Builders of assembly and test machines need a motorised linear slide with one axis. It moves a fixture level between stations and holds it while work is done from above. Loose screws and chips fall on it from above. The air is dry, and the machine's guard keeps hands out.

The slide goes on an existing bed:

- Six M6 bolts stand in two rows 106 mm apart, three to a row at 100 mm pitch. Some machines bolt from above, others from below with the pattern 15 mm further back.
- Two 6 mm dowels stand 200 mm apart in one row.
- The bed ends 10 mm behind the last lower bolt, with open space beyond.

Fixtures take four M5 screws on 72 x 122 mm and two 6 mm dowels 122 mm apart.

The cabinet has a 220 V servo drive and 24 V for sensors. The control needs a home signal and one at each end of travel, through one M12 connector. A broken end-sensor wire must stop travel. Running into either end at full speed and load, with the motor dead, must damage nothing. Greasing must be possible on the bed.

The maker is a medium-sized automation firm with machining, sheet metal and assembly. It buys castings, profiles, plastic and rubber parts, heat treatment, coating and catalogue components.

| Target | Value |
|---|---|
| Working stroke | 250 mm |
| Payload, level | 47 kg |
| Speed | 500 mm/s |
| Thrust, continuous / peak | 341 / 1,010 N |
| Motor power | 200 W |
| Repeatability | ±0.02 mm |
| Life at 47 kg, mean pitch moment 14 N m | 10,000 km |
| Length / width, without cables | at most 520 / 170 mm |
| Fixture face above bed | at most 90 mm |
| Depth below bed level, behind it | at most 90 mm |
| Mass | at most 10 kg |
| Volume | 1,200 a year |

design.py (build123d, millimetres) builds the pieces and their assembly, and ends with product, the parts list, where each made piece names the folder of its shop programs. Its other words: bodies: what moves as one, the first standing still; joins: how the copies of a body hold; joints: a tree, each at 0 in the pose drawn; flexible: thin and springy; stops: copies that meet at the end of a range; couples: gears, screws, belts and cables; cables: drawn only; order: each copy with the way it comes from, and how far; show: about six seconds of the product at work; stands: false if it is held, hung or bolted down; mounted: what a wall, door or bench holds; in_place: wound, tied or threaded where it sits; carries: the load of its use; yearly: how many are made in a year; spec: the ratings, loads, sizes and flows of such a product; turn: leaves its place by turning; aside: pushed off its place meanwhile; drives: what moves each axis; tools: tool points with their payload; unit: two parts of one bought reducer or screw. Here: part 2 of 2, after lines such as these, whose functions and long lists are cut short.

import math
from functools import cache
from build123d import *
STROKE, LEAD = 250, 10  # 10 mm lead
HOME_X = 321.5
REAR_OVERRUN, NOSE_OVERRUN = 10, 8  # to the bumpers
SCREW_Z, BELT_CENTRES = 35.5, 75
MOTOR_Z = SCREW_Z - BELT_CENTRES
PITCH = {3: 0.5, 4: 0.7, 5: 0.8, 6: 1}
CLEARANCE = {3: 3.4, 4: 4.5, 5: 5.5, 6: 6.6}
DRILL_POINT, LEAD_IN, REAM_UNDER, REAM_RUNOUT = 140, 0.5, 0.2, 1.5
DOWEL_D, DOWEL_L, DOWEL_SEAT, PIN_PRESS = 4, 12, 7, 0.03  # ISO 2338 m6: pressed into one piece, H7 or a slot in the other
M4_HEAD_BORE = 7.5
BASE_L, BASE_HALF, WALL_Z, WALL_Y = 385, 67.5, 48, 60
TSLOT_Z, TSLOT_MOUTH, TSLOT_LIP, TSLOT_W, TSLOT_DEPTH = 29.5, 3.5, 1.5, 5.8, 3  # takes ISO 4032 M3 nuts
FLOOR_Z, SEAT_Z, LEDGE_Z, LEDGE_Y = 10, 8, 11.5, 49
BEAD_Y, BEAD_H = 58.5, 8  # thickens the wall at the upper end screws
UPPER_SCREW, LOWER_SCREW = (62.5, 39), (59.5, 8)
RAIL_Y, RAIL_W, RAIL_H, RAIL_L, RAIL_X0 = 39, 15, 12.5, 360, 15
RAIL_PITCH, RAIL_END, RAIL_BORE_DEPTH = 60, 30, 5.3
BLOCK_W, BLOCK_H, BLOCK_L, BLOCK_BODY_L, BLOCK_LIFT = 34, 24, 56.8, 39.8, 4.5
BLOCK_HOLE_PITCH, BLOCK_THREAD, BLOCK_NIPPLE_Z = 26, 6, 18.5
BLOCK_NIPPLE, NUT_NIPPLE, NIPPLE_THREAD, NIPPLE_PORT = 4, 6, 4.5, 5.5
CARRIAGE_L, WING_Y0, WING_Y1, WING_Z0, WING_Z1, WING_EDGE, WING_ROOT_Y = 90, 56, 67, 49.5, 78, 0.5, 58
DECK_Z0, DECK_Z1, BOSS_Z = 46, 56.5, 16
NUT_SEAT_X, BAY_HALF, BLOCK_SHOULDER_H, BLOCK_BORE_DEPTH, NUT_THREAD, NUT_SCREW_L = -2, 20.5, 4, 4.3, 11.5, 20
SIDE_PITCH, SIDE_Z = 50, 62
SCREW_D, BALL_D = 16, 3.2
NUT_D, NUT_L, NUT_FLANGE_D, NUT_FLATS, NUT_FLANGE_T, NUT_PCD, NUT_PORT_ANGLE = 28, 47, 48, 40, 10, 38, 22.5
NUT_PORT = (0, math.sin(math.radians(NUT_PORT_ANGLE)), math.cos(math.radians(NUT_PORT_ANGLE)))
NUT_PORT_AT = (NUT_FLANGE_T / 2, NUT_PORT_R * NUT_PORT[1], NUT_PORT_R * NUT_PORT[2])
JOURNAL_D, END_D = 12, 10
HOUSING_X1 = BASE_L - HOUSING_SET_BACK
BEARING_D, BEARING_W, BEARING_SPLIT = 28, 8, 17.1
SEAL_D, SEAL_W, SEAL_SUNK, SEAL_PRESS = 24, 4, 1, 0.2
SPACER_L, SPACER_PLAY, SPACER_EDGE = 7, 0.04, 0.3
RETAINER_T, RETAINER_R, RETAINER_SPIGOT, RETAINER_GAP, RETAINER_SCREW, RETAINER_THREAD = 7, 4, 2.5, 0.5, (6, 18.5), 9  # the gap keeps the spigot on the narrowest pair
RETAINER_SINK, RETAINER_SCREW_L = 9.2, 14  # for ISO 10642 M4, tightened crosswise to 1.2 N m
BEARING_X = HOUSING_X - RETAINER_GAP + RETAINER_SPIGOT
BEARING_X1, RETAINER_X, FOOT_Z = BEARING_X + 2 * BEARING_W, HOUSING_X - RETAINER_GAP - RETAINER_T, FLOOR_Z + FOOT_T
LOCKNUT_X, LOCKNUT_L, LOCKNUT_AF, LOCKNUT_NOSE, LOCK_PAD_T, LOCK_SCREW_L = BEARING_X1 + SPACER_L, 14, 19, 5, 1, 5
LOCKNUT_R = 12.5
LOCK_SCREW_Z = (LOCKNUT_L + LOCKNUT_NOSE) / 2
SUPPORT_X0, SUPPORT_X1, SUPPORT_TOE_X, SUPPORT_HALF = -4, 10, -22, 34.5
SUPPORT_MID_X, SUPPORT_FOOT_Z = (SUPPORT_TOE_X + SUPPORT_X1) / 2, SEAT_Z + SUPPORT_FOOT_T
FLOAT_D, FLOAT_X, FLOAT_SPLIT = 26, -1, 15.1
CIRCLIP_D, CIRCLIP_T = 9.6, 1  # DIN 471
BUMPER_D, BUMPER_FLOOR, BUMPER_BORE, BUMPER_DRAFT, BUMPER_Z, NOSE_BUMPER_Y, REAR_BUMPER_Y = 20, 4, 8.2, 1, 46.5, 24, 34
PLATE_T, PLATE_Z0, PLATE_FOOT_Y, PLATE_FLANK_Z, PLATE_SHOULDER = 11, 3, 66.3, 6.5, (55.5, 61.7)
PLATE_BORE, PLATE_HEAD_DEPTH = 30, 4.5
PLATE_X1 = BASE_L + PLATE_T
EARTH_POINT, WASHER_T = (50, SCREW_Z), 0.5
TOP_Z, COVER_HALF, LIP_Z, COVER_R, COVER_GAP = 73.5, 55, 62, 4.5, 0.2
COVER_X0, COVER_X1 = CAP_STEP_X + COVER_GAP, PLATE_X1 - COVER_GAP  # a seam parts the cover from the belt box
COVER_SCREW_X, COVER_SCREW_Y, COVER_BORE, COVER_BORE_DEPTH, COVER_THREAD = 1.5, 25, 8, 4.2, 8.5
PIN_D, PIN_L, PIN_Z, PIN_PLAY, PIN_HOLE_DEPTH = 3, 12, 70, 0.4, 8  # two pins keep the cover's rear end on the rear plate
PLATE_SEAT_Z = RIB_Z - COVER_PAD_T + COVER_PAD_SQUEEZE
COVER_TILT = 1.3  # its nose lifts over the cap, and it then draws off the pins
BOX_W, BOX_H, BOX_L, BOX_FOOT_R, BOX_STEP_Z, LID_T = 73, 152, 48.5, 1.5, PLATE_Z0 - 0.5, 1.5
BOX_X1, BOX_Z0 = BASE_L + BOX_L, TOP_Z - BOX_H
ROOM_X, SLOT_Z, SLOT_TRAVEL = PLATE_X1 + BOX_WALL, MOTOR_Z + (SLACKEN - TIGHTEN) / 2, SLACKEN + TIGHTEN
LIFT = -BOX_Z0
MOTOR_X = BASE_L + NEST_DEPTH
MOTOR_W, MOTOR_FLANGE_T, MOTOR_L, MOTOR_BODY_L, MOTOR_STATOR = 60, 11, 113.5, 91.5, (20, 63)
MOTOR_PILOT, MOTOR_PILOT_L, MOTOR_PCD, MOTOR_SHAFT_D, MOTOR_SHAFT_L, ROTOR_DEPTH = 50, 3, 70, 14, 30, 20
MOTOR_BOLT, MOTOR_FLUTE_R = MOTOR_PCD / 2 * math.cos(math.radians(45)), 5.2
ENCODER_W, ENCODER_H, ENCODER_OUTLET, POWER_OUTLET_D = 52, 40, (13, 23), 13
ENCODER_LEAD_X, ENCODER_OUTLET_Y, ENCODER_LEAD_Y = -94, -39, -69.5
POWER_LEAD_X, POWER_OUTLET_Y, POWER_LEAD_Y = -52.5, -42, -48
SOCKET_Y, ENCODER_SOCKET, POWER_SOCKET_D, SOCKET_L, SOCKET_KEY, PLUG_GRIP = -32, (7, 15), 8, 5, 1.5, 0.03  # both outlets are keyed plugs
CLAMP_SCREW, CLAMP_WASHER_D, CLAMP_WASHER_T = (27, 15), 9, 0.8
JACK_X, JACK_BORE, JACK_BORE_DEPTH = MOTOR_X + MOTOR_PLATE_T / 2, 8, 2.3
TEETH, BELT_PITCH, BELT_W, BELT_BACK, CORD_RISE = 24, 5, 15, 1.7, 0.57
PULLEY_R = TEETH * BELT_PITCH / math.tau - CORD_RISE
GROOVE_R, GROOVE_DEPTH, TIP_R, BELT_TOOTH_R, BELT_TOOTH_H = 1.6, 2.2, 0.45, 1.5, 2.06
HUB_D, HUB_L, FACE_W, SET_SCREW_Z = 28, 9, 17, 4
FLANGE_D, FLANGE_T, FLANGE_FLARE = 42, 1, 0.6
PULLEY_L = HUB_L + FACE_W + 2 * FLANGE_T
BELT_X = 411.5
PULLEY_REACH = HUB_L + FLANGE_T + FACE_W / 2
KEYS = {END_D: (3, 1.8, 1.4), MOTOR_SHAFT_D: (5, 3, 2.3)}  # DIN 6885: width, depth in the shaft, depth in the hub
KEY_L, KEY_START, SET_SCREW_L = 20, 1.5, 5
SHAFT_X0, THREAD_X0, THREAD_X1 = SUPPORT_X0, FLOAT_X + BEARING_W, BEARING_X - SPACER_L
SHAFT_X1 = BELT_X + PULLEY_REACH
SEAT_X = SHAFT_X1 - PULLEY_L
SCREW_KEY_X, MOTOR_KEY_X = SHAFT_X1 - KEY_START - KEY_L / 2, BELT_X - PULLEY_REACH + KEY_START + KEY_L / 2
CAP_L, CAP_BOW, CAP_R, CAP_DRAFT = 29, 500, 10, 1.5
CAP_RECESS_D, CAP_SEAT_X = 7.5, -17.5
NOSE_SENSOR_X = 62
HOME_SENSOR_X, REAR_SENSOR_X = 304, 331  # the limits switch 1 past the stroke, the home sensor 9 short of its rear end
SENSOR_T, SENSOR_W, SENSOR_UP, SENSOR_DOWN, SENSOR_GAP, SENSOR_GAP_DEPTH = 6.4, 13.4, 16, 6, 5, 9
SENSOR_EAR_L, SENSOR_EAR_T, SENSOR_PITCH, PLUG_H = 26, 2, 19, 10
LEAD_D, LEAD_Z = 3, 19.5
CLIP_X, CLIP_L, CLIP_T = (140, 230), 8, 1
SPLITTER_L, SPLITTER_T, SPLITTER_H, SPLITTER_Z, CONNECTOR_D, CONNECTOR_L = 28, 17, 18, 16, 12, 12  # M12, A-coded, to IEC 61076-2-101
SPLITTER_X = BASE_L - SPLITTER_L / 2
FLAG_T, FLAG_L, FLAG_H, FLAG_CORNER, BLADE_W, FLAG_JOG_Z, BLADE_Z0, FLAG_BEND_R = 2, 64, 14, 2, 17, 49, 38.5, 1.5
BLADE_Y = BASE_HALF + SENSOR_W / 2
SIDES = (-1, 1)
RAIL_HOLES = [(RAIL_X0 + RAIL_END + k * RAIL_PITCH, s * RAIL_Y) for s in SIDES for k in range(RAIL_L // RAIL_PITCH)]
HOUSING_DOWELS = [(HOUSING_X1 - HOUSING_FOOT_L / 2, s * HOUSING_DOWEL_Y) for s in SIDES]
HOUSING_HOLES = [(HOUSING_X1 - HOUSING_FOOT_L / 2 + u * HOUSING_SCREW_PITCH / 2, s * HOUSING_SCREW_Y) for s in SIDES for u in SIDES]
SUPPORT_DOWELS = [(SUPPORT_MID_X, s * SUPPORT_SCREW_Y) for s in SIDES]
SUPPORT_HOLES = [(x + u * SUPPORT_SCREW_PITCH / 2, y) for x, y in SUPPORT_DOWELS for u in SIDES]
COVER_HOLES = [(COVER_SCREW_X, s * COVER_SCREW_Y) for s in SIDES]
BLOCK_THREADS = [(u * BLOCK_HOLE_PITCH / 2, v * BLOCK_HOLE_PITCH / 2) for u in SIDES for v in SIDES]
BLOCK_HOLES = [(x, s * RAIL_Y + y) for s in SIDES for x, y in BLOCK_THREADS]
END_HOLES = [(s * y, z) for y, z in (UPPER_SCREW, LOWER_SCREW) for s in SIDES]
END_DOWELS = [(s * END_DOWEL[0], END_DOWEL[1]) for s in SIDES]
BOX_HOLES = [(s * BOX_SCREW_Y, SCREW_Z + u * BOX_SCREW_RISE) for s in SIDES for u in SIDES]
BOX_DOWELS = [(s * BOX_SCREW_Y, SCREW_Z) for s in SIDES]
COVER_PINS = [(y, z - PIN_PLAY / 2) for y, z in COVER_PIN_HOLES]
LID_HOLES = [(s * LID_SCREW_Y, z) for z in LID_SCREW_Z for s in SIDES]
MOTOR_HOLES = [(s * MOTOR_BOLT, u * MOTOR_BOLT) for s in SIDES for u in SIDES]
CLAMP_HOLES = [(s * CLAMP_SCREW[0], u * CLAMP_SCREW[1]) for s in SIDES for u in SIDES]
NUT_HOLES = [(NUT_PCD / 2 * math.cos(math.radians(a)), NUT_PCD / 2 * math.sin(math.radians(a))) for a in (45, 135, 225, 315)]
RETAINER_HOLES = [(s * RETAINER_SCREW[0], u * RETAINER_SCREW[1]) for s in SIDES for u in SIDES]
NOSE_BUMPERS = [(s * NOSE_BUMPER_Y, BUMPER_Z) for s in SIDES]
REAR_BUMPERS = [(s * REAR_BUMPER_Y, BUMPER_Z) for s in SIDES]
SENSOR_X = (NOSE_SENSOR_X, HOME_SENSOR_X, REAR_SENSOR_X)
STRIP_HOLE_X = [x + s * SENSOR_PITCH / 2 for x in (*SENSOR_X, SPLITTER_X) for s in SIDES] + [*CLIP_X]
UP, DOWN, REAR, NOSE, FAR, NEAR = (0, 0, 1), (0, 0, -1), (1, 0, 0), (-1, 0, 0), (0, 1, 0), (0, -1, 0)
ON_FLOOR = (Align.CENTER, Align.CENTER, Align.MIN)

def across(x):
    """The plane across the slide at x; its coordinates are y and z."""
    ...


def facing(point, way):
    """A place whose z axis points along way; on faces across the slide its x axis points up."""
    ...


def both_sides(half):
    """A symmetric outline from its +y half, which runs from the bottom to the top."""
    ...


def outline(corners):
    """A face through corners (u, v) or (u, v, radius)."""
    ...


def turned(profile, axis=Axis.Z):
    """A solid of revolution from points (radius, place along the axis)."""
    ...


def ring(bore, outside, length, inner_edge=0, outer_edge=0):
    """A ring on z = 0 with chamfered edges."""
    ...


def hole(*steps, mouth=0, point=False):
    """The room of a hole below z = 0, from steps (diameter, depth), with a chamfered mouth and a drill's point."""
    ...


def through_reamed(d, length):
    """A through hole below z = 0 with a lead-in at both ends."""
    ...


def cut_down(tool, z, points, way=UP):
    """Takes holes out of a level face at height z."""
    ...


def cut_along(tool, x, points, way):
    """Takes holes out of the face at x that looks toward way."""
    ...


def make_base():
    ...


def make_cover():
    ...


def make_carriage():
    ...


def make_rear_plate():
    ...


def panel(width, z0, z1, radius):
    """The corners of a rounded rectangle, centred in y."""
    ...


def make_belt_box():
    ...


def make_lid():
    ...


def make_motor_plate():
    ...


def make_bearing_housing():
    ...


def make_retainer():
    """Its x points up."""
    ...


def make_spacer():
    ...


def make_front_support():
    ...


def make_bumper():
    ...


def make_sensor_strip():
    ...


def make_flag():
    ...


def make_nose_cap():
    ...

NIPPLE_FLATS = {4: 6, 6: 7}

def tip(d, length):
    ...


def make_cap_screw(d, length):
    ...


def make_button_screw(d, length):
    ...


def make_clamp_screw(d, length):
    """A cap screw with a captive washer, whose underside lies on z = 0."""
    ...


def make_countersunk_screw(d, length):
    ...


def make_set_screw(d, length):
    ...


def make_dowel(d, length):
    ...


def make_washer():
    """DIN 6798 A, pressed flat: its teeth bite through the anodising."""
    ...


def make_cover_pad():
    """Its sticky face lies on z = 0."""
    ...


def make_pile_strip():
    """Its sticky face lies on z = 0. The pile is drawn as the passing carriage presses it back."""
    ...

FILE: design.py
def rail_section():
    """Four raceways on the head, above a waist."""
    half = RAIL_W / 2
    return both_sides([(half - 0.4, 0), (half, 0.4), (half, 3), (half - 1.8, 4.8), (half - 1.8, 7), (half, 9), (half, 10.5), (half - 1.2, 11.2), (half - 1.7, RAIL_H)])


def make_rail():
    with BuildPart() as rail:
        with BuildSketch(across(0)):
            add(outline(rail_section()))
        extrude(amount=RAIL_L)
        cut_down(hole((M4_HEAD_BORE, RAIL_BORE_DEPTH), (CLEARANCE[4], RAIL_H)), RAIL_H, [(x - RAIL_X0, 0) for x, y in RAIL_HOLES if y > 0])
    return rail.part


def make_guide_block():
    with BuildPart() as block:
        with BuildSketch(across(0)):
            add(outline(both_sides([(BLOCK_W / 2, BLOCK_LIFT), (BLOCK_W / 2, BLOCK_H - 0.5), (BLOCK_W / 2 - 0.5, BLOCK_H)])))
        extrude(amount=BLOCK_BODY_L / 2, both=True)
        # end caps with their wipers
        with BuildSketch(across(0)):
            add(outline(panel(BLOCK_W - 1.4, BLOCK_LIFT, BLOCK_H - 1, 1)))
        extrude(amount=BLOCK_L / 2, both=True)
        with BuildSketch(across(0)):
            add(outline(rail_section()))
            offset(amount=0.03, kind=Kind.INTERSECTION)
        extrude(amount=BLOCK_L / 2, both=True, mode=Mode.SUBTRACT)
        cut_down(hole((4, BLOCK_THREAD)), BLOCK_H, BLOCK_THREADS)
        cut_along(hole((BLOCK_NIPPLE, NIPPLE_PORT)), BLOCK_L / 2, [(0, BLOCK_NIPPLE_Z)], REAR)
    return block.part


def make_nipple(d):
    """A cone-head grease nipple with a thread of this size."""
    head = [(0.5, 0.625), (0.35, 0.8), (0.55, 1.075), (0.55, 1.25), (0.3, 1.5), (0, 1.5)]
    with BuildPart() as nipple:
        add(turned([*tip(d, NIPPLE_THREAD), *((r * d, z * d) for r, z in head)]))
        with BuildSketch():
            RegularPolygon(NIPPLE_FLATS[d] / 2, 6, major_radius=False)
        extrude(amount=head[0][1] * d)
    return nipple.part


def keyseat(d, x):
    """The room of a key that lies on top of a shaft along x, centred at x."""
    key_w, depth, _ = KEYS[d]
    with BuildPart() as seat:
        with BuildSketch(Plane.XY.offset(d / 2 - depth)):
            with Locations((x, 0)):
                SlotOverall(KEY_L, key_w)
        extrude(amount=key_w)
    return seat.part


def make_key(d):
    with BuildPart() as key:
        with BuildSketch():
            SlotOverall(KEY_L, KEYS[d][0])
        extrude(amount=KEYS[d][0])
    return key.part


def make_ball_screw():
    r, end, journal, groove_x = SCREW_D / 2, END_D / 2, JOURNAL_D / 2, FLOAT_X - CIRCLIP_T - 0.1
    with BuildPart() as screw:
        add(turned([(0, SHAFT_X0), (end - LEAD_IN, SHAFT_X0), (end, SHAFT_X0 + LEAD_IN), (end, groove_x), (CIRCLIP_D / 2, groove_x), (CIRCLIP_D / 2, FLOAT_X), (end, FLOAT_X),
                    (end, THREAD_X0), (r - 1, THREAD_X0), (r, THREAD_X0 + 1), (r, THREAD_X1), (journal, THREAD_X1), (journal, SEAT_X - 0.3), (journal - 0.3, SEAT_X),
                    (end, SEAT_X), (end, SHAFT_X1 - LEAD_IN), (end - LEAD_IN, SHAFT_X1), (0, SHAFT_X1)], Axis.X))
        add(keyseat(END_D, SCREW_KEY_X), mode=Mode.SUBTRACT)
        # ball track, right-handed
        track = Edge.make_helix(LEAD, LEAD, r + 0.3, normal=REAR)
        one_turn = Solid.sweep(Face(Wire.make_circle(BALL_D / 2, Plane(track @ 0, z_dir=track % 0))), track, is_frenet=True)
        with Locations(*((THREAD_X0 + LEAD / 2 + k * LEAD, 0, 0) for k in range(int((THREAD_X1 - THREAD_X0) / LEAD)))):
            add(one_turn, mode=Mode.SUBTRACT)
    return screw.part


def make_ball_nut():
    """The flange's seat lies on x = 0."""
    bore, body, front = SCREW_D / 2 + 0.05, NUT_D / 2 - 0.01, NUT_FLANGE_T - NUT_L
    with BuildPart() as nut:
        add(turned([(bore, front + 1), (bore + 3, front + 1), (bore + 3, front), (body - LEAD_IN, front), (body, front + LEAD_IN), (body, 0), (NUT_FLANGE_D / 2, 0),
                    (NUT_FLANGE_D / 2, NUT_FLANGE_T), (bore + 3, NUT_FLANGE_T), (bore + 3, NUT_FLANGE_T - 1), (bore, NUT_FLANGE_T - 1)], Axis.X))
        Box(2 * NUT_L, NUT_FLATS, NUT_FLANGE_D, mode=Mode.INTERSECT)
        cut_along(hole((CLEARANCE[5], NUT_FLANGE_T)), NUT_FLANGE_T, NUT_HOLES + [(0, s * NUT_PCD / 2) for s in SIDES], REAR)
        with Locations(facing(NUT_PORT_AT, NUT_PORT)):
            add(hole((NUT_NIPPLE, NIPPLE_PORT)), mode=Mode.SUBTRACT)
            Cylinder(NUT_FLANGE_T / 2 - 0.2, 2, align=ON_FLOOR, mode=Mode.SUBTRACT)
    return nut.part


def make_inner_ring(bore, split):
    return ring(bore, split, BEARING_W, 0.3)


def make_outer_ring(split, outside):
    """With the balls and both shields."""
    r0, r1, shield = split / 2 + 0.05, outside / 2, 0.3
    face = [(r0, shield), (r1 - 2.5, shield), (r1 - 2.5, 0), (r1 - 0.3, 0), (r1, 0.3)]
    return turned(face + [(r, BEARING_W - z) for r, z in reversed(face)])


def make_seal():
    """Its rubber rim and its lip are drawn free, a little into the seat and the spacer."""
    r0, r1 = SCREW_D / 2 - SEAL_PRESS, (SEAL_D + SEAL_PRESS) / 2
    return turned([(r0 + 0.6, 0), (r1 - 0.3, 0), (r1, 0.3), (r1, SEAL_W), (r1 - 1.2, SEAL_W), (r1 - 1.2, 1.2), (r0 + 1.4, 1.2), (r0 + 1.2, SEAL_W - 0.5), (r0, SEAL_W - 0.5), (r0, SEAL_W - 1.5)])


def make_locknut():
    with BuildPart() as nut:
        add(turned([(JOURNAL_D / 2, 0), (BEARING_SPLIT / 2, 0), (BEARING_SPLIT / 2, LOCKNUT_NOSE), (LOCKNUT_R, LOCKNUT_NOSE), (LOCKNUT_R, LOCKNUT_L), (JOURNAL_D / 2, LOCKNUT_L)]))
        Box(LOCKNUT_AF, LOCKNUT_AF, LOCKNUT_L, rotation=(0, 0, 45), align=ON_FLOOR, mode=Mode.INTERSECT)
        with Locations(facing((LOCKNUT_R, 0, LOCK_SCREW_Z), REAR)):
            add(hole((4, LOCKNUT_R)), mode=Mode.SUBTRACT)
    return nut.part


def make_lock_pad():
    with BuildPart() as pad:
        Cylinder(1.6, LOCK_PAD_T, align=ON_FLOOR)
    return pad.part


def make_circlip():
    with BuildPart() as clip:
        with BuildSketch():
            with Locations((-0.35, 0)):
                Circle(CIRCLIP_D / 2 + 1.45)
            with Locations((CIRCLIP_D / 2 + 1.3, 0)):
                RectangleRounded(3.6, 7, 1.2)
            Circle(CIRCLIP_D / 2, mode=Mode.SUBTRACT)
            with Locations((CIRCLIP_D / 2, 0)):
                Rectangle(CIRCLIP_D, 0.8, mode=Mode.SUBTRACT)
            with Locations(*((CIRCLIP_D / 2 + 1.5, s * 2) for s in SIDES)):
                Circle(0.75, mode=Mode.SUBTRACT)
        extrude(amount=CIRCLIP_T)
    return clip.part


def motor_sockets(under=0):
    """The inserts of the encoder's and the power lead's sockets, keyed by a cut corner and a flat."""
    w, h = ENCODER_SOCKET[0] / 2 - under, ENCODER_SOCKET[1] / 2 - under
    with BuildPart() as sockets:
        with BuildSketch(Plane.XZ.offset(-SOCKET_Y)):
            with Locations((ENCODER_LEAD_X, 0)):
                Polygon((-w, -h), (w, -h), (w, h - SOCKET_KEY), (w - SOCKET_KEY, h), (-w, h), align=None)
            with Locations((POWER_LEAD_X, 0)):
                Circle(POWER_SOCKET_D / 2 - under)
            with Locations((POWER_LEAD_X, POWER_SOCKET_D / 2)):
                Rectangle(POWER_SOCKET_D, SOCKET_KEY, mode=Mode.SUBTRACT)
        extrude(amount=SOCKET_L)
    return sockets.part


def make_encoder_plug():
    with BuildPart() as plug:
        with BuildSketch(Plane.XZ.offset(-SOCKET_Y)):
            with Locations((ENCODER_LEAD_X, 0)):
                RectangleRounded(*ENCODER_OUTLET, 1)
        extrude(amount=SOCKET_Y - ENCODER_OUTLET_Y)
        add(motor_sockets(PLUG_GRIP), mode=Mode.SUBTRACT)
    return plug.part


def make_power_plug():
    with BuildPart() as plug:
        with BuildSketch(Plane.XZ.offset(-SOCKET_Y)):
            with Locations((POWER_LEAD_X, 0)):
                Circle(POWER_OUTLET_D / 2)
        extrude(amount=SOCKET_Y - POWER_OUTLET_Y)
        fillet(plug.faces().sort_by(Axis.Y)[0].edges(), 1)
        add(motor_sockets(PLUG_GRIP), mode=Mode.SUBTRACT)
    return plug.part


def make_servo_motor():
    """The flange's face lies on x = 0."""
    with BuildPart() as motor:
        for x0, x1, width in ((MOTOR_FLANGE_T, MOTOR_STATOR[0], MOTOR_W), (*MOTOR_STATOR, MOTOR_W - 1.5), (MOTOR_STATOR[1], MOTOR_BODY_L, MOTOR_W)):
            with BuildSketch(across(-x0)):
                Rectangle(width, width)
                with Locations(*((y + math.copysign(MOTOR_FLUTE_R, y), z + math.copysign(MOTOR_FLUTE_R, z)) for y, z in MOTOR_HOLES)):
                    RectangleRounded(4 * MOTOR_FLUTE_R, 4 * MOTOR_FLUTE_R, MOTOR_FLUTE_R, mode=Mode.SUBTRACT)
            extrude(amount=x0 - x1)
        with BuildSketch(across(0)):
            RectangleRounded(MOTOR_W, MOTOR_W, 3)
            with Locations(*MOTOR_HOLES):
                Circle(CLEARANCE[5] / 2, mode=Mode.SUBTRACT)
        extrude(amount=-MOTOR_FLANGE_T)
        add(turned([(0, 0), (MOTOR_PILOT / 2, 0), (MOTOR_PILOT / 2, MOTOR_PILOT_L - LEAD_IN), (MOTOR_PILOT / 2 - LEAD_IN, MOTOR_PILOT_L), (0, MOTOR_PILOT_L)], Axis.X))
        # encoder cover and the sockets of both leads
        with BuildSketch(across(-MOTOR_BODY_L)):
            RectangleRounded(ENCODER_W, ENCODER_H, 1.5)
        extrude(amount=MOTOR_BODY_L - MOTOR_L)
        with BuildSketch(Plane.XZ):
            with Locations((ENCODER_LEAD_X, 0)):
                RectangleRounded(*ENCODER_OUTLET, 1)
            with Locations((POWER_LEAD_X, 0)):
                Circle(POWER_OUTLET_D / 2)
        extrude(amount=-SOCKET_Y)
        add(motor_sockets())
        cut_along(hole((MOTOR_SHAFT_D + 0.1, MOTOR_PILOT_L + ROTOR_DEPTH + 0.1)), MOTOR_PILOT_L, [(0, 0)], REAR)
    return motor.part


def make_motor_shaft():
    r = MOTOR_SHAFT_D / 2
    with BuildPart() as shaft:
        add(turned([(0, -ROTOR_DEPTH), (r, -ROTOR_DEPTH), (r, MOTOR_SHAFT_L - LEAD_IN), (r - LEAD_IN, MOTOR_SHAFT_L), (0, MOTOR_SHAFT_L)], Axis.X))
        add(keyseat(MOTOR_SHAFT_D, MOTOR_KEY_X - MOTOR_X), mode=Mode.SUBTRACT)
    return shaft.part


@cache
def pulley_section():
    """HTD 5M: round grooves with rounded tooth tips."""
    with BuildSketch() as section:
        Circle(PULLEY_R)
        with PolarLocations(PULLEY_R - GROOVE_DEPTH + GROOVE_R, TEETH):
            Circle(GROOVE_R, mode=Mode.SUBTRACT)
        fillet([v for v in section.vertices() if abs(math.hypot(v.X, v.Y) - PULLEY_R) < 0.01], TIP_R)
    return section.sketch


def make_pulley(bore, flanged):
    """The hub's end lies on z = 0. The flanges flare away from the belt."""
    key_w, _, key_depth = KEYS[bore]
    root, rim = PULLEY_R + 0.3, FLANGE_D / 2
    with BuildPart() as pulley:
        with BuildSketch(Plane.XY.offset(HUB_L)):
            add(pulley_section())
        extrude(amount=PULLEY_L - HUB_L)
        add(turned([(0, 0), (HUB_D / 2 - LEAD_IN, 0), (HUB_D / 2, LEAD_IN), (HUB_D / 2, HUB_L), (0, HUB_L)]))
        for z, flare in [(HUB_L, -FLANGE_FLARE), (PULLEY_L - FLANGE_T, FLANGE_FLARE)] * flanged:
            add(turned([(0, z), (root, z), (rim, z + flare), (rim, z + flare + FLANGE_T), (root, z + FLANGE_T), (0, z + FLANGE_T)]))
        cut_down(through_reamed(bore, PULLEY_L), PULLEY_L, [(0, 0)])
        Box(bore / 2 + key_depth, key_w, PULLEY_L, align=(Align.MIN, Align.CENTER, Align.MIN), mode=Mode.SUBTRACT)
        with Locations(facing((HUB_D / 2, 0, SET_SCREW_Z), REAR), facing((0, HUB_D / 2, SET_SCREW_Z), FAR)):
            add(hole((4, HUB_D / 2)), mode=Mode.SUBTRACT)
    return pulley.part


def make_belt():
    """Round the screw's axis at the origin and the motor's below it."""
    tooth_r = PULLEY_R - BELT_TOOTH_H + BELT_TOOTH_R
    wrapped = [(tooth_r * math.cos(a), tooth_r * math.sin(a) - BELT_CENTRES * (k > TEETH / 2)) for k in range(TEETH + 2) for a in [math.tau * (k - (k > TEETH / 2)) / TEETH]]
    straight = [(s * tooth_r, -k * BELT_PITCH) for s in SIDES for k in range(1, BELT_CENTRES // BELT_PITCH)]
    with BuildPart() as belt:
        with BuildSketch(across(0)):
            with Locations((0, -BELT_CENTRES / 2)):
                SlotCenterToCenter(BELT_CENTRES, 2 * (PULLEY_R + BELT_BACK), rotation=90)
                SlotCenterToCenter(BELT_CENTRES, 2 * PULLEY_R, rotation=90, mode=Mode.SUBTRACT)
            with Locations(*wrapped, *straight):
                Circle(BELT_TOOTH_R)
        extrude(amount=BELT_W / 2, both=True)
    return belt.part


def sensor_blade():
    """The sensor's four-pole connector, keyed by a cut corner."""
    with BuildPart() as blade:
        with BuildSketch(Plane.XY.offset(-SENSOR_DOWN)):
            Polygon((-1.5, 2), (1.5, 2), (1.5, SENSOR_W - 3), (0.5, SENSOR_W - 2), (-1.5, SENSOR_W - 2), align=None)
        extrude(amount=-PLUG_H / 2)
    return blade.part


def make_sensor():
    with BuildPart() as sensor:
        with Locations((0, 0, -SENSOR_DOWN)):
            Box(SENSOR_T, SENSOR_W, SENSOR_UP + SENSOR_DOWN, align=(Align.CENTER, Align.MIN, Align.MIN))
        with Locations((0, SENSOR_W / 2, SENSOR_UP - SENSOR_GAP_DEPTH)):
            Box(SENSOR_T, SENSOR_GAP, SENSOR_GAP_DEPTH, align=ON_FLOOR, mode=Mode.SUBTRACT)
        # mounting ears, on the flank
        with BuildSketch(Plane.XZ):
            RectangleRounded(SENSOR_EAR_L, SENSOR_T, 2)
            with GridLocations(SENSOR_PITCH, 0, 2, 1):
                Circle(1.6, mode=Mode.SUBTRACT)
        extrude(amount=-SENSOR_EAR_T)
        add(sensor_blade())
    return sensor.part


def make_sensor_plug():
    with BuildPart() as plug:
        with Locations((0, SENSOR_W / 2, -SENSOR_DOWN - PLUG_H)):
            Box(SENSOR_T, SENSOR_W - 1, PLUG_H, align=ON_FLOOR)
        fillet(plug.edges().filter_by(Axis.Z), 0.8)
        add(sensor_blade(), mode=Mode.SUBTRACT)
    return plug.part


def make_splitter():
    """Screwed to the flank, at y = 0: the three sensor leads enter its front, and its connector looks to the rear."""
    drop, r = SPLITTER_Z - TSLOT_Z, CONNECTOR_D / 2
    with BuildPart() as splitter:
        with BuildSketch(across(0)):
            with Locations((SPLITTER_T / 2, drop)):
                RectangleRounded(SPLITTER_T, SPLITTER_H, 2)
            with Locations((0, drop)):
                Rectangle(SENSOR_EAR_T, SENSOR_T / 2 - drop, align=Align.MIN)
        extrude(amount=SPLITTER_L / 2, both=True)
        with Locations(*(facing((s * SENSOR_PITCH / 2, SENSOR_EAR_T, 0), FAR) for s in SIDES)):
            add(hole((CLEARANCE[3], SENSOR_EAR_T)), mode=Mode.SUBTRACT)
        # shell with its key, and five pins
        with BuildSketch(across(SPLITTER_L / 2)):
            with Locations((SPLITTER_T / 2, drop)):
                Circle(r)
                Circle(0.7 * r, mode=Mode.SUBTRACT)
                with Locations((0, 0.7 * r)):
                    Rectangle(1.4, 1.6)
        extrude(amount=CONNECTOR_L)
        with BuildSketch(across(SPLITTER_L / 2)):
            with Locations((SPLITTER_T / 2, drop)):
                Circle(0.5)
                with PolarLocations(2.5, 4, 45):
                    Circle(0.5)
        extrude(amount=CONNECTOR_L - 3)
    return splitter.part


def make_p_clip(d):
    """Screwed shut on the flank, at y = 0; its loop hangs below the screw."""
    drop, outer = LEAD_Z - TSLOT_Z, d / 2 + CLIP_T
    with BuildPart() as clip:
        with BuildSketch(across(0)):
            with Locations((0, drop)):
                Rectangle(2 * CLIP_T, CLIP_L / 2 - drop, align=Align.MIN)
            with Locations((outer, drop)):
                Circle(outer)
                Circle(d / 2, mode=Mode.SUBTRACT)
        extrude(amount=CLIP_L / 2, both=True)
        with Locations(facing((0, 2 * CLIP_T, 0), FAR)):
            add(hole((CLEARANCE[3], 2 * CLIP_T)), mode=Mode.SUBTRACT)
    return clip.part


def world(x, y, z):
    """A point of the slide above the floor, which the belt box touches."""
    return [x, y, z + LIFT]


def at(x=0, y=0, z=0, way=UP):
    return facing(world(x, y, z), way)


if __name__ == "__main__":
    rail, block, nipple, bumper, spacer, seal = make_rail(), make_guide_block(), make_nipple(BLOCK_NIPPLE), make_bumper(), make_spacer(), make_seal()
    inner_ring, outer_ring = make_inner_ring(JOURNAL_D, BEARING_SPLIT), make_outer_ring(BEARING_SPLIT, BEARING_D)
    dowel, pin, set_screw, retainer_screw = make_dowel(DOWEL_D, DOWEL_L), make_dowel(PIN_D, PIN_L), make_set_screw(4, SET_SCREW_L), make_countersunk_screw(4, RETAINER_SCREW_L)
    sensor, plug, clip, cover_pad, clamp_screw = make_sensor(), make_sensor_plug(), make_p_clip(LEAD_D), make_cover_pad(), make_clamp_screw(4, 12)
    pile_strip = make_pile_strip()
    nut_x = HOME_X + NUT_SEAT_X
    locknut = at(LOCKNUT_X, 0, SCREW_Z, REAR)
    pulleys = {END_D: at(SHAFT_X1, 0, SCREW_Z, NOSE), MOTOR_SHAFT_D: at(BELT_X - PULLEY_REACH, 0, MOTOR_Z, REAR)}
    set_screws = [place * where for d, place in pulleys.items() for where in (facing((d / 2 + KEYS[d][0] - KEYS[d][1] + SET_SCREW_L, 0, SET_SCREW_Z), REAR), facing((0, d / 2 + SET_SCREW_L, SET_SCREW_Z), FAR))]
    flat_across = Plane.YZ.location
    assembly = Compound(children=[
        at() * make_base(),  # Base-1
        at() * make_cover(),  # Cover-1
        at() * make_nose_cap(),  # Nose cap-1
        at() * make_rear_plate(),  # Rear plate-1
        at() * make_belt_box(),  # Belt box-1
        at(BOX_X1) * flat_across * make_lid(),  # Lid-1
        at(HOME_X) * make_carriage(),  # Carriage-1
        *[at(RAIL_X0, s * RAIL_Y, SEAT_Z) * rail for s in SIDES],  # Rail
        *[at(HOME_X, s * RAIL_Y, SEAT_Z) * block for s in SIDES],  # Guide block
        *[at(HOME_X + BLOCK_L / 2, s * RAIL_Y, SEAT_Z + BLOCK_NIPPLE_Z, REAR) * nipple for s in SIDES],  # Grease nipple
        at(nut_x, 0, SCREW_Z) * facing(NUT_PORT_AT, NUT_PORT) * make_nipple(NUT_NIPPLE),  # Nut nipple-1
        at(0, 0, SCREW_Z) * make_ball_screw(),  # Ball screw-1
        at(nut_x, 0, SCREW_Z) * make_ball_nut(),  # Ball nut-1
        at() * make_bearing_housing(),  # Bearing housing-1
        at(RETAINER_X, 0, SCREW_Z, REAR) * make_retainer(),  # Retainer-1
        *[at(BEARING_X + k * BEARING_W, 0, SCREW_Z, REAR) * inner_ring for k in (0, 1)],  # Thrust bearing inner
        *[at(BEARING_X + k * BEARING_W, 0, SCREW_Z, REAR) * outer_ring for k in (0, 1)],  # Thrust bearing outer
        *[at(x, 0, SCREW_Z, REAR) * spacer for x in (THREAD_X1, LOCKNUT_X - SPACER_L)],  # Spacer
        at(RETAINER_X + RETAINER_T - SEAL_W, 0, SCREW_Z, REAR) * seal,  # Shaft seal-1
        at(HOUSING_X1 - SEAL_SUNK, 0, SCREW_Z, NOSE) * seal,  # Shaft seal-2
        locknut * make_locknut(),  # Locknut-1
        locknut * facing((JOURNAL_D / 2, 0, LOCK_SCREW_Z), REAR) * make_lock_pad(),  # Lock pad-1
        locknut * facing((JOURNAL_D / 2 + LOCK_PAD_T + LOCK_SCREW_L, 0, LOCK_SCREW_Z), REAR) * make_set_screw(4, LOCK_SCREW_L),  # Lock screw-1
        at() * make_front_support(),  # Front support-1
        at(FLOAT_X, 0, SCREW_Z, REAR) * make_inner_ring(END_D, FLOAT_SPLIT),  # Floating bearing inner-1
        at(FLOAT_X, 0, SCREW_Z, REAR) * make_outer_ring(FLOAT_SPLIT, FLOAT_D),  # Floating bearing outer-1
        at(FLOAT_X, 0, SCREW_Z, NOSE) * make_circlip(),  # Circlip-1
        *[at(SUPPORT_X1, y, z, REAR) * bumper for y, z in NOSE_BUMPERS] + [at(BASE_L, y, z, NOSE) * bumper for y, z in REAR_BUMPERS],  # Bumper
        at(MOTOR_X, 0, MOTOR_Z) * make_servo_motor(),  # Servo motor-1
        at(MOTOR_X, 0, MOTOR_Z) * make_motor_shaft(),  # Motor shaft-1
        at(MOTOR_X, 0, MOTOR_Z) * make_encoder_plug(),  # Encoder plug-1
        at(MOTOR_X, 0, MOTOR_Z) * make_power_plug(),  # Power plug-1
        at() * make_motor_plate(),  # Motor plate-1
        pulleys[END_D] * make_pulley(END_D, flanged=False),  # Screw pulley-1
        pulleys[MOTOR_SHAFT_D] * make_pulley(MOTOR_SHAFT_D, flanged=True),  # Motor pulley-1
        *[place * set_screw for place in set_screws],  # Set screw
        at(SCREW_KEY_X, 0, SCREW_Z + END_D / 2 - KEYS[END_D][1]) * make_key(END_D),  # Screw key-1
        at(MOTOR_KEY_X, 0, MOTOR_Z + MOTOR_SHAFT_D / 2 - KEYS[MOTOR_SHAFT_D][1]) * make_key(MOTOR_SHAFT_D),  # Motor key-1
        at(BELT_X, 0, SCREW_Z) * make_belt(),  # Belt-1
        at(HOME_X) * make_flag(),  # Sensor flag-1
        *[at(x, BASE_HALF, TSLOT_Z) * sensor for x in SENSOR_X],  # Photo sensor
        *[at(x, BASE_HALF, TSLOT_Z) * plug for x in SENSOR_X],  # Sensor plug
        *[at(x, BASE_HALF, TSLOT_Z) * clip for x in CLIP_X],  # Cable clip
        at(SPLITTER_X, BASE_HALF, TSLOT_Z) * make_splitter(),  # Sensor splitter-1
        at() * make_sensor_strip(),  # Sensor strip-1
        *[at(x, BASE_HALF + SENSOR_EAR_T, TSLOT_Z, FAR) * make_cap_screw(3, 6) for x in STRIP_HOLE_X],  # Sensor screw
        *[at(HOME_X + s * SIDE_PITCH / 2, WING_Y1 + FLAG_T, SIDE_Z, FAR) * make_button_screw(5, 10) for s in SIDES],  # Flag screw
        *[at(x, y, z - DOWEL_SEAT) * dowel for z, points in ((SEAT_Z, SUPPORT_DOWELS), (FLOOR_Z, HOUSING_DOWELS)) for x, y in points],  # Dowel
        *[at(BASE_L - DOWEL_SEAT, y, z, REAR) * dowel for y, z in END_DOWELS] + [at(PLATE_X1 - DOWEL_SEAT, y, z, REAR) * dowel for y, z in BOX_DOWELS],  # Dowel
        *[at(PLATE_X1 - PIN_L / 2, y, z, REAR) * pin for y, z in COVER_PINS],  # Cover pin
        *[at(BASE_L + PLATE_T / 2, s * COVER_SCREW_Y, PLATE_SEAT_Z, DOWN) * cover_pad for s in SIDES],  # Cover pad
        *[at(BASE_L / 2, s * BEAD_Y, UPPER_SCREW[1], (0, -s, 0)) * pile_strip for s in SIDES],  # Pile strip
        *[at(x, y, SEAT_Z + RAIL_H - RAIL_BORE_DEPTH) * make_cap_screw(4, 14) for x, y in RAIL_HOLES],  # Rail screw
        *[at(HOME_X + x, y, DECK_Z1 - BLOCK_BORE_DEPTH) * make_cap_screw(4, 25) for x, y in BLOCK_HOLES],  # Block screw
        *[at(nut_x + NUT_FLANGE_T, y, SCREW_Z + z, REAR) * make_cap_screw(5, NUT_SCREW_L) for y, z in NUT_HOLES],  # Nut screw
        *[at(x, y, FOOT_Z) * make_cap_screw(4, 16) for x, y in HOUSING_HOLES],  # Housing screw
        *[at(RETAINER_X + (RETAINER_SINK - 2.24 * 4) / 2, y, SCREW_Z + z, NOSE) * retainer_screw for y, z in RETAINER_HOLES],  # Retainer screw
        *[at(x, y, SUPPORT_FOOT_Z) * make_cap_screw(5, 18) for x, y in SUPPORT_HOLES],  # Support screw
        *[at(SUPPORT_X1 + BUMPER_FLOOR, y, z, REAR) * make_button_screw(4, 12) for y, z in NOSE_BUMPERS],  # Bumper screw
        *[at(BASE_L - BUMPER_FLOOR, y, z, NOSE) * make_button_screw(4, 12) for y, z in REAR_BUMPERS],  # Bumper screw
        *[at(PLATE_X1 - PLATE_HEAD_DEPTH, y, z, REAR) * make_cap_screw(4, 16) for y, z in END_HOLES],  # Plate screw
        *[at(ROOM_X, y, z, REAR) * make_cap_screw(4, 14) for y, z in BOX_HOLES],  # Box screw
        *[at(MOTOR_X - MOTOR_FLANGE_T, y, MOTOR_Z + z, NOSE) * make_cap_screw(5, 18) for y, z in MOTOR_HOLES],  # Motor screw

        *[at(ROOM_X, y, MOTOR_Z + z, REAR) * clamp_screw for y, z in CLAMP_HOLES],  # Clamp screw
        at(JACK_X, 0, BOX_Z0 + JACK_BORE_DEPTH, DOWN) * make_button_screw(4, 10),  # Jack screw-1
        *[at(BOX_X1 + LID_T, y, z, REAR) * make_button_screw(3, 8) for y, z in LID_HOLES],  # Lid screw
        *[at(x, y, TOP_Z - COVER_BORE_DEPTH) * make_cap_screw(4, 10) for x, y in COVER_HOLES],  # Cover screw
        *[at(CAP_SEAT_X, y, z, NOSE) * make_cap_screw(3, 25) for y, z in END_HOLES],  # Cap screw
        at(PLATE_X1, *EARTH_POINT, REAR) * make_washer(),  # Earth washer-1
        at(PLATE_X1 + WASHER_T, *EARTH_POINT, REAR) * make_cap_screw(4, 10),  # Earth screw-1
    ])


def copies(name, *numbers):
    return [f"{name}-{n}" for n in numbers]


def every(name, count):
    return copies(name, *range(1, count + 1))


def put(names, way, travel, **more):
    return {"put": [names] if isinstance(names, str) else names, "from": list(way), "travel": travel, **more}


def thread(d, start, end, male=False, pitch=None):
    return {"male": male, "d": d, "pitch": pitch or PITCH[d], "from": list(start), "to": list(end)}


def made(folder, material, finish):
    return {"folder": folder, "material": material, "finish": finish}


def screws(size):
    return {"bought": size, "finish": "steel"}


def pulley(bore, flanges, grams):
    seats = [((HUB_D / 2, 0), (bore / 2 + KEYS[bore][2], 0)), ((0, HUB_D / 2), (0, bore / 2))]
    return {"bought": f"timing pulley HTD 24-5M-15, {flanges}, bore {bore} H7 with keyway, tapped for two M4 set screws", "material": MILLED, "finish": ANODISED, "grams": grams,
            "threads": [thread(4, (*a, SET_SCREW_Z), (*b, SET_SCREW_Z)) for a, b in seats]}


GUIDE = "linear guide, size 15 low profile, rail 15 x 12.5 x 360 with one four-row ball block, C 10 kN, C0 16.9 kN, 100 N m in pitch"
BALL_SCREW = "ball screw 1610 C7, rolled, ends machined, with flanged nut"
THRUST_BEARING = "angular contact ball bearing 7001A, 12 x 28 x 8, matched and preloaded pair"
SERVO = "AC servo motor 220 V 200 W, 3000 rpm, 0.64 N m, 60 mm flange, 17-bit encoder"
MILLED, EXTRUDED, SHEET = "aluminium 6061-T6", "aluminium 6063-T6", "aluminium 5052-H32"
ANODISED = "aluminium"
GUIDED = ["Carriage-1", *every("Guide block", 2), *every("Grease nipple", 2), *every("Block screw", 8)]
SLIDING = [*GUIDED, "Ball nut-1", "Nut nipple-1", *every("Nut screw", 4)]
PLUG_Z, LOW_LANE_Z = TSLOT_Z - SENSOR_DOWN - PLUG_H + 2.5, 10
CLIP_Y = BASE_HALF + CLIP_T + LEAD_D / 2
OVER_DOWELS = DOWEL_L - DOWEL_SEAT + LEAD_IN


def lead(d, *points):
    return {"d": d, "finish": "black rubber", "through": [["frame", world(*p), list(way)] for p, way in points]}


def sensor_lead(x, *points):
    """From the plug of the sensor at x, along the flank and into the splitter."""
    route = [(x + SENSOR_T / 2, BLADE_Y, PLUG_Z), *points]
    return lead(LEAD_D, *((p, REAR) for p in [*route, (SPLITTER_X - SPLITTER_L / 2, *route[-1][1:])]))


def under_plugs(x, y):
    """The way of a lead below the plugs, from the sensor at x to the last one."""
    return [(x - SENSOR_T / 2, y, LOW_LANE_Z), (REAR_SENSOR_X + SENSOR_T / 2, y, LOW_LANE_Z)]


# The screws of guides, nut, bearings, pulleys, bumpers and flag are set with medium threadlocker.
# The side slots are open, and the wings pinch at their ends: the slide runs behind the machine's guard.
product = {
    "name": "Ball screw slide 135 x 250, motor underneath",
    "yearly": 1200,
    "pieces": {
        "Base": made("base", EXTRUDED, ANODISED),
        "Cover": made("cover", EXTRUDED, ANODISED),
        "Nose cap": made("nose_cap", "ABS", "#6e6f66 plastic"),
        "Rear plate": made("rear_plate", MILLED, ANODISED),
        "Belt box": made("belt_box", MILLED, ANODISED),
        "Lid": made("lid", SHEET, ANODISED),
        "Carriage": made("carriage", MILLED, ANODISED),
        "Bearing housing": made("bearing_housing", MILLED, ANODISED),
        "Retainer": made("retainer", "mild steel S235", "blackened steel"),
        "Spacer": made("spacer", "steel C45", "steel"),
        "Front support": made("front_support", MILLED, ANODISED),
        "Bumper": made("bumper", "TPU", "black rubber"),
        "Motor plate": made("motor_plate", MILLED, ANODISED),
        "Sensor strip": made("sensor_strip", "mild steel S235", "zinc steel"),
        "Sensor flag": made("sensor_flag", "steel DC01", "zinc steel"),
        "Rail": {"bought": GUIDE, "material": "steel", "finish": "steel", "grams": 450},
        "Guide block": {"bought": GUIDE, "material": "steel", "finish": "steel", "grams": 150, "threads": [
            *(thread(4, (x, y, BLOCK_H), (x, y, BLOCK_H - BLOCK_THREAD)) for x, y in BLOCK_THREADS),
            thread(BLOCK_NIPPLE, (BLOCK_L / 2, 0, BLOCK_NIPPLE_Z), (BLOCK_L / 2 - NIPPLE_PORT, 0, BLOCK_NIPPLE_Z))]},
        "Grease nipple": {"bought": "grease nipple M4", "material": "brass", "finish": "brass", "grams": 1, "threads": [thread(BLOCK_NIPPLE, (0, 0, 0), (0, 0, -NIPPLE_THREAD), male=True)]},
        "Nut nipple": {"bought": "grease nipple M6", "material": "brass", "finish": "brass", "grams": 3, "threads": [thread(NUT_NIPPLE, (0, 0, 0), (0, 0, -NIPPLE_THREAD), male=True)]},
        "Ball screw": {"bought": BALL_SCREW, "material": "steel", "finish": "steel", "grams": 560,
                       "threads": [thread(JOURNAL_D, (LOCKNUT_X - 2, 0, 0), (SEAT_X, 0, 0), male=True, pitch=1)]},
        "Ball nut": {"bought": BALL_SCREW, "material": "steel", "finish": "steel", "grams": 215,
                     "threads": [thread(NUT_NIPPLE, NUT_PORT_AT, [a - NIPPLE_PORT * w for a, w in zip(NUT_PORT_AT, NUT_PORT)])]},
        "Thrust bearing inner": {"bought": THRUST_BEARING, "material": "steel", "finish": "steel", "grams": 7},
        "Thrust bearing outer": {"bought": THRUST_BEARING, "material": "steel", "finish": "steel", "grams": 16},
        "Floating bearing inner": {"bought": "BEARING 6000"},
        "Floating bearing outer": {"bought": "BEARING 6000"},
        "Shaft seal": {"bought": "shaft seal 16 x 24 x 4, NBR", "material": "rubber NBR", "finish": "black rubber", "grams": 2},
        "Locknut": {"bought": "bearing locknut M12 x 1, 19 square", "material": "steel", "finish": "blackened steel", "grams": 22, "threads": [
            thread(JOURNAL_D, (0, 0, 0), (0, 0, LOCKNUT_L), pitch=1), thread(4, (LOCKNUT_R, 0, LOCK_SCREW_Z), (JOURNAL_D / 2, 0, LOCK_SCREW_Z))]},
        "Lock pad": {"bought": "copper pad 3.2 x 1 for a locknut's set screw", "material": "copper", "finish": "copper"},
        "Lock screw": screws("ISO4026 M4x5"),
        "Circlip": {"bought": "circlip DIN 471 10 x 1", "material": "spring steel", "finish": "blackened steel", "flexible": True, "grams": 0.4},
        "Servo motor": {"bought": SERVO, "finish": "black paint", "grams": 1140},
        "Motor shaft": {"bought": SERVO, "material": "steel", "finish": "steel", "grams": 58},
        "Encoder plug": {"bought": "keyed 9-pole encoder plug, shielded, with moulded lead and strain relief", "material": "PBT-GF30", "finish": "black plastic", "grams": 8},
        "Power plug": {"bought": "keyed 4-pole motor plug 250 V 6 A, earth leading, with moulded lead and strain relief", "material": "PBT-GF30", "finish": "black plastic", "grams": 6},
        "Screw pulley": pulley(END_D, "no flanges", 56),
        "Motor pulley": pulley(MOTOR_SHAFT_D, "two flared flanges", 52),
        "Screw key": {"bought": "parallel key DIN 6885 A 3 x 3 x 20", "material": "steel", "finish": "steel", "grams": 1.4},
        "Motor key": {"bought": "parallel key DIN 6885 A 5 x 5 x 20", "material": "steel", "finish": "steel", "grams": 3.7},
        "Belt": {"bought": "timing belt HTD 270-5M-15, glass cord", "material": "rubber CR", "finish": "black rubber", "grams": 16},
        "Photo sensor": {"bought": "slotted photo sensor, T-shaped, 5 mm gap, 5-24 V DC, NPN 100 mA, with indicator", "material": "PBT-GF30", "finish": "#4a4a46 plastic", "grams": 3},
        "Sensor plug": {"bought": "keyed 4-pole sensor plug with moulded lead", "material": "PVC", "finish": "black plastic", "grams": 6},
        "Cable clip": {"bought": "nylon P-clip 3 mm, for M3", "material": "PA6", "finish": "black plastic", "grams": 0.3},
        "Sensor splitter": {"bought": "3-way sensor splitter 24 V 2 A, moulded on the sensor leads, with a keyed M12 5-pole connector", "material": "PBT-GF30", "finish": "black plastic", "grams": 16},
        "Cover pad": {"bought": "FOOT 8x2", "finish": "black rubber"},
        "Pile strip": {"bought": "self-adhesive nylon pile strip, 6 wide, 4 high, cut to 384", "material": "PA6", "finish": "black plastic", "grams": 3},
        "Dowel": screws("ISO2338 4x12"),
        "Cover pin": screws("ISO2338 3x12"),
        "Set screw": screws("ISO4026 M4x5"),
        "Sensor screw": screws("ISO4762 M3x6"),
        "Flag screw": screws("ISO7380 M5x10"),
        "Rail screw": screws("ISO4762 M4x14"),
        "Block screw": screws("ISO4762 M4x25"),
        "Nut screw": screws(f"ISO4762 M5x{NUT_SCREW_L}"),
        "Housing screw": screws("ISO4762 M4x16"),
        "Retainer screw": screws(f"ISO10642 M4x{RETAINER_SCREW_L}"),
        "Support screw": screws("ISO4762 M5x18"),
        "Bumper screw": screws("ISO7380 M4x12"),
        "Plate screw": screws("ISO4762 M4x16"),
        "Box screw": screws("ISO4762 M4x14"),
        "Motor screw": {"bought": "ISO4762 M5x18", "finish": "blackened steel"},
        "Clamp screw": {"bought": "socket cap screw M4 x 12 with captive washer, ISO 10644", "material": "steel", "finish": "steel", "grams": 2.2,
                        "threads": [thread(4, (0, 0, 0), (0, 0, CLAMP_WASHER_T - 12), male=True)]},
        "Jack screw": screws("ISO7380 M4x10"),
        "Lid screw": screws("ISO7380 M3x8"),
        "Cover screw": screws("ISO4762 M4x10"),
        "Cap screw": screws("ISO4762 M3x25"),
        "Earth washer": {"bought": "serrated lock washer DIN 6798 A 4.3", "material": "spring steel", "finish": "zinc steel", "grams": 0.1},
        "Earth screw": screws("ISO4762 M4x10"),
    },
    "bodies": {
        "frame": ["Base-1"],
        "carriage": [*SLIDING, "Sensor flag-1", *every("Flag screw", 2)],
        "screw": ["Ball screw-1", "Locknut-1", "Lock pad-1", "Lock screw-1", "Floating bearing inner-1", "Circlip-1", "Screw pulley-1", "Screw key-1",
                  *every("Thrust bearing inner", 2), *every("Spacer", 2), *copies("Set screw", 1, 2)],
        "rotor": ["Motor shaft-1", "Motor pulley-1", "Motor key-1", *copies("Set screw", 3, 4)],
    },
    "joins": [
        *([d, "Base-1", "press"] for d in every("Dowel", 6)),
        *([d, "Rear plate-1", "press"] for d in copies("Dowel", 7, 8)),
        *([p, "Belt box-1", "press"] for p in every("Cover pin", 2)),
        ["Shaft seal-1", "Retainer-1", "press"],
        ["Shaft seal-2", "Bearing housing-1", "press"],
        ["Floating bearing inner-1", "Ball screw-1", "press"],  # on a k5 journal, drawn at its nominal size
        ["Circlip-1", "Ball screw-1", "snap"],
        *([p, "Rear plate-1", "glue"] for p in every("Cover pad", 2)),  # self-adhesive
        *([p, "Base-1", "glue"] for p in every("Pile strip", 2)),  # self-adhesive
        # the plugs are pushed on by hand and held by their contact springs and latches
        *([p, s, "press"] for p, s in zip(every("Sensor plug", 3), every("Photo sensor", 3))),
        *([p, "Servo motor-1", "press"] for p in ("Encoder plug-1", "Power plug-1")),
    ],
    "joints": [
        {"name": "slide", "type": "slide", "on": "frame", "moves": "carriage", "at": world(HOME_X, 0, SCREW_Z), "axis": NOSE, "range": [-REAR_OVERRUN, STROKE + NOSE_OVERRUN]},
        {"name": "screw", "type": "hinge", "on": "frame", "moves": "screw", "at": world(BEARING_X + BEARING_W, 0, SCREW_Z), "axis": REAR},
        {"name": "rotor", "type": "hinge", "on": "frame", "moves": "rotor", "at": world(MOTOR_X, 0, MOTOR_Z), "axis": REAR},
    ],
    "stops": [
        {"joint": "slide", "at": -REAR_OVERRUN, "between": ["Carriage-1", "Bumper-3"]},
        {"joint": "slide", "at": STROKE + NOSE_OVERRUN, "between": ["Carriage-1", "Bumper-1"]},
    ],
    "couples": [
        {"follows": "screw", "drive": "slide", "ratio": 360 / LEAD, "between": ["Ball screw-1", "Ball nut-1"], "unit": True},
        {"follows": "rotor", "drive": "screw", "between": ["Motor pulley-1", "Screw pulley-1"], "belt": "Belt-1"},
    ],
    # 0.64 N m rated and 1.9 N m peak through a 1:1 belt and a 10 mm lead, at 85% efficiency
    "drives": [{"joint": "slide", "by": ["Servo motor-1", "Motor shaft-1"], "rated": 341, "peak": 1010, "speed": 500, "brake": False}],
    "tools": [{"on": "Carriage-1", "at": world(HOME_X, 0, WING_Z1), "payload_kg": 47}],  # level, at the 10 mm lead
    # The servo drive and the fuses of both supplies stand in the machine's cabinet, and the stop button takes the torque off there.
    # 220 V three-phase from the drive, 1.6 A rated and 4.7 A peak, with protective earth: motor, by the power lead (4 x 0.5 mm2) and its plug.
    # 5 V 0.2 A from the drive: encoder, by the shielded encoder lead and its plug.
    # 24 V 0.1 A from the cabinet, at the splitter's M12 connector (1 plus, 3 minus): nose limit (2), home (5) and rear limit (4), each by its own three-core lead and to its own input of the drive.
    # The limits conduct while they are lit, so a broken lead inhibits travel.
    # The machine's earth lead goes under the earth screw on the rear plate.
    "cables": [
        lead(7, ((MOTOR_X + ENCODER_LEAD_X, ENCODER_OUTLET_Y, MOTOR_Z), NEAR), ((MOTOR_X + ENCODER_LEAD_X, ENCODER_LEAD_Y, MOTOR_Z), NEAR)),
        lead(5, ((MOTOR_X + POWER_LEAD_X, POWER_OUTLET_Y, MOTOR_Z), NEAR), ((MOTOR_X + POWER_LEAD_X, POWER_LEAD_Y, MOTOR_Z), NEAR)),
        sensor_lead(NOSE_SENSOR_X, *((x + s * CLIP_L / 2, CLIP_Y, LEAD_Z) for x in CLIP_X for s in SIDES), *under_plugs(HOME_SENSOR_X, CLIP_Y)),
        sensor_lead(HOME_SENSOR_X, *under_plugs(REAR_SENSOR_X, BLADE_Y)),
        sensor_lead(REAR_SENSOR_X),
    ],
    "order": [
        {"put": ["Base-1"]},
        put(copies("Dowel", 3, 4), UP, 20),
        put(copies("Dowel", 5, 6), REAR, 20),
        put(["Rail-1", "Guide block-1"], UP, 50),
        put(["Rail-2", "Guide block-2"], UP, 50),
        put(copies("Rail screw", 1, 2, 3, 4, 5, 7, 8, 9, 10, 11), UP, 50),  # each rail is pressed against its shoulder meanwhile
        put(copies("Rail screw", 6, 12), UP, 50, aside={b: [-RAIL_PITCH, 0, 0] for b in every("Guide block", 2)}),
        put(every("Grease nipple", 2), REAR, 20),
        put(every("Pile strip", 2), UP, 50),
        put("Carriage-1", UP, 60),
        put(copies("Block screw", 1, 2, 3, 4), UP, 60),  # the near block, against the carriage's shoulder
        put(copies("Block screw", 5, 6, 7, 8), UP, 60),
        {"group": "fixed end", "steps": [
            {"put": ["Bearing housing-1"]},
            put("Shaft seal-2", REAR, 15),
            put(["Thrust bearing inner-2", "Thrust bearing outer-2"], NOSE, 30),
            put(["Thrust bearing inner-1", "Thrust bearing outer-1"], NOSE, 30),
            put("Retainer-1", NOSE, 15),
            put("Shaft seal-1", NOSE, 15),
            put(every("Retainer screw", 4), NOSE, 20),
        ]},
        {"group": "spindle", "steps": [
            {"put": ["Ball screw-1", "Ball nut-1"]},
            put("Nut nipple-1", NUT_PORT, 15),
            put("Spacer-1", REAR, 90),
            put("@fixed end", REAR, 90),
            put("Spacer-2", REAR, 70),
            put("Locknut-1", REAR, 60),
            put("Lock pad-1", UP, 15),
            put("Lock screw-1", UP, 15),
        ]},
        # in from the rear through the carriage and down on the housing's dowels; the carriage then rolls back over the nut
        {"put": ["@spindle"], "path": [[0, 0, OVER_DOWELS], [BASE_L + RAIL_PITCH, 0, 0]], "aside": {c: [-RAIL_PITCH, 0, 0] for c in GUIDED}},
        put(every("Housing screw", 4), UP, 60),
        put(["Floating bearing inner-1", "Floating bearing outer-1"], NOSE, 40),
        put("Circlip-1", NOSE, 30),
        {"group": "front end", "steps": [
            {"put": ["Front support-1"]},
            put(copies("Bumper", 1, 2), REAR, 15),
            put(copies("Bumper screw", 1, 2), REAR, 40),
        ]},
        put("@front end", NOSE, 60),
        put(copies("Dowel", 1, 2), UP, 60),
        # lowered behind the flange with the carriage wound half a turn forward, and tightened for good at home, through the housing, while the fixed bearings centre the nut
        *({"put": copies("Nut screw", *pair), "path": [[NUT_SCREW_L + LEAD_IN - LEAD / 2, 0, 0], [0, 0, 60]],
           "aside": {c: [-LEAD / 2, 0, 0] for c in [*GUIDED, "Ball nut-1", "Nut nipple-1", *copies("Nut screw", *fitted)]}} for pair, fitted in (((3, 4), ()), ((1, 2), (3, 4)))),
        put(every("Support screw", 4), UP, 60, aside={c: [-STROKE, 0, 0] for c in SLIDING}),  # wound to the nose, the carriage centres the support
        {"group": "rear end", "steps": [
            {"put": ["Rear plate-1"]},
            put(copies("Dowel", 7, 8), REAR, 20),
            put(copies("Bumper", 3, 4), NOSE, 15),
            put(copies("Bumper screw", 3, 4), NOSE, 40),
            put(every("Cover pad", 2), UP, 10),
            put("Earth washer-1", REAR, 10),
            put("Earth screw-1", REAR, 20),
        ]},
        put("@rear end", REAR, 70),
        put(every("Plate screw", 4), REAR, 30),
        put("Screw key-1", UP, 15),
        put("Screw pulley-1", REAR, 40),
        put("Set screw-1", UP, 15),
        put("Set screw-2", FAR, 15),
        {"group": "belt box", "steps": [{"put": ["Belt box-1"]}, put(every("Cover pin", 2), NOSE, 15)]},
        put("@belt box", REAR, 60),
        put(every("Box screw", 4), REAR, 50),
        {"group": "motor", "steps": [
            {"put": ["Servo motor-1", "Motor shaft-1"]},
            put("Motor key-1", UP, 15),
            put("Motor pulley-1", REAR, 40),
            put("Set screw-3", UP, 15),
            put("Set screw-4", NEAR, 15),
            put("Motor plate-1", REAR, 40),
            put(every("Motor screw", 4), NOSE, 120),
        ]},
        put("@motor", NOSE, 50),
        {"put": ["Belt-1"], "in_place": "wound"},  # an endless belt: with the motor held up it needs 268.5 of its 270 to slide onto both pulleys
        put("Jack screw-1", DOWN, 20),  # draws the motor down until the belt is taut
        put(every("Clamp screw", 4), REAR, 50),
        put("Lid-1", REAR, 15),
        put(every("Lid screw", 4), REAR, 20),
        put(["Encoder plug-1", "Power plug-1"], NEAR, 15),
        put("Sensor strip-1", NOSE, 400),
        put("Sensor flag-1", FAR, 20),
        put(every("Flag screw", 2), FAR, 20),
        put(every("Photo sensor", 3), DOWN, 50),
        put(copies("Sensor screw", 1, 2, 3, 4, 5, 6), FAR, 20),
        put("Sensor splitter-1", FAR, 15),
        put(copies("Sensor screw", 7, 8), FAR, 20),
        put(every("Sensor plug", 3), DOWN, 15),
        put(every("Cable clip", 2), FAR, 15),  # closed round the lead
        put(copies("Sensor screw", 9, 10), FAR, 20),
        put("Nose cap-1", NOSE, 40),
        put(every("Cap screw", 4), NOSE, 40),
        # last on and first off: its two screws open the way to the three nipples and the mounting holes
        {"put": ["Cover-1"], "turn": {"at": world(COVER_X1, 0, PIN_Z), "axis": FAR, "angle": COVER_TILT}, "path": [[-PIN_L, 0, 0], [0, 0, 40]]},
        put(every("Cover screw", 2), UP, 20),
    ],
    "show": [
        {"move": {"slide": STROKE}, "seconds": 1.6},
        {"move": {"slide": STROKE / 2}, "seconds": 1.1},
        {"move": {"slide": 0.8 * STROKE}, "seconds": 0.9},
        {"move": {"slide": 0.2 * STROKE}, "seconds": 1.3},
        {"move": {"slide": 0}, "seconds": 1.1},
    ],
    "carries": [{"on": ["Carriage-1"], "newtons": 690}],
    "stands": False,
    "mounted": ["Base-1"],
    "spec": {
        "size": [CAP_L + BOX_X1 + LID_T, None, LIFT + WING_Z1],
        "grams": 8300,
        "volts": 220,
        "watts": 200,
        "work": [{"drive": "rotor", "by": "motor", "out": "slide", "travel": STROKE, "newtons": 341, "rated": 640}],
        "loads": [
            {"on": "Carriage-1", "newtons": 1010, "way": NOSE, "at": world(HOME_X, 0, WING_Z1)},
            # an unbraked overrun with 47 kg at 500 mm/s, at either end
            {"on": "Front support-1", "newtons": 3100, "way": NOSE, "at": world(SUPPORT_X1, 0, BUMPER_Z + BUMPER_D / 4)},
            {"on": "Rear plate-1", "newtons": 3100, "way": REAR, "at": world(BASE_L, 0, BUMPER_Z + BUMPER_D / 4)},
        ],
    },
}
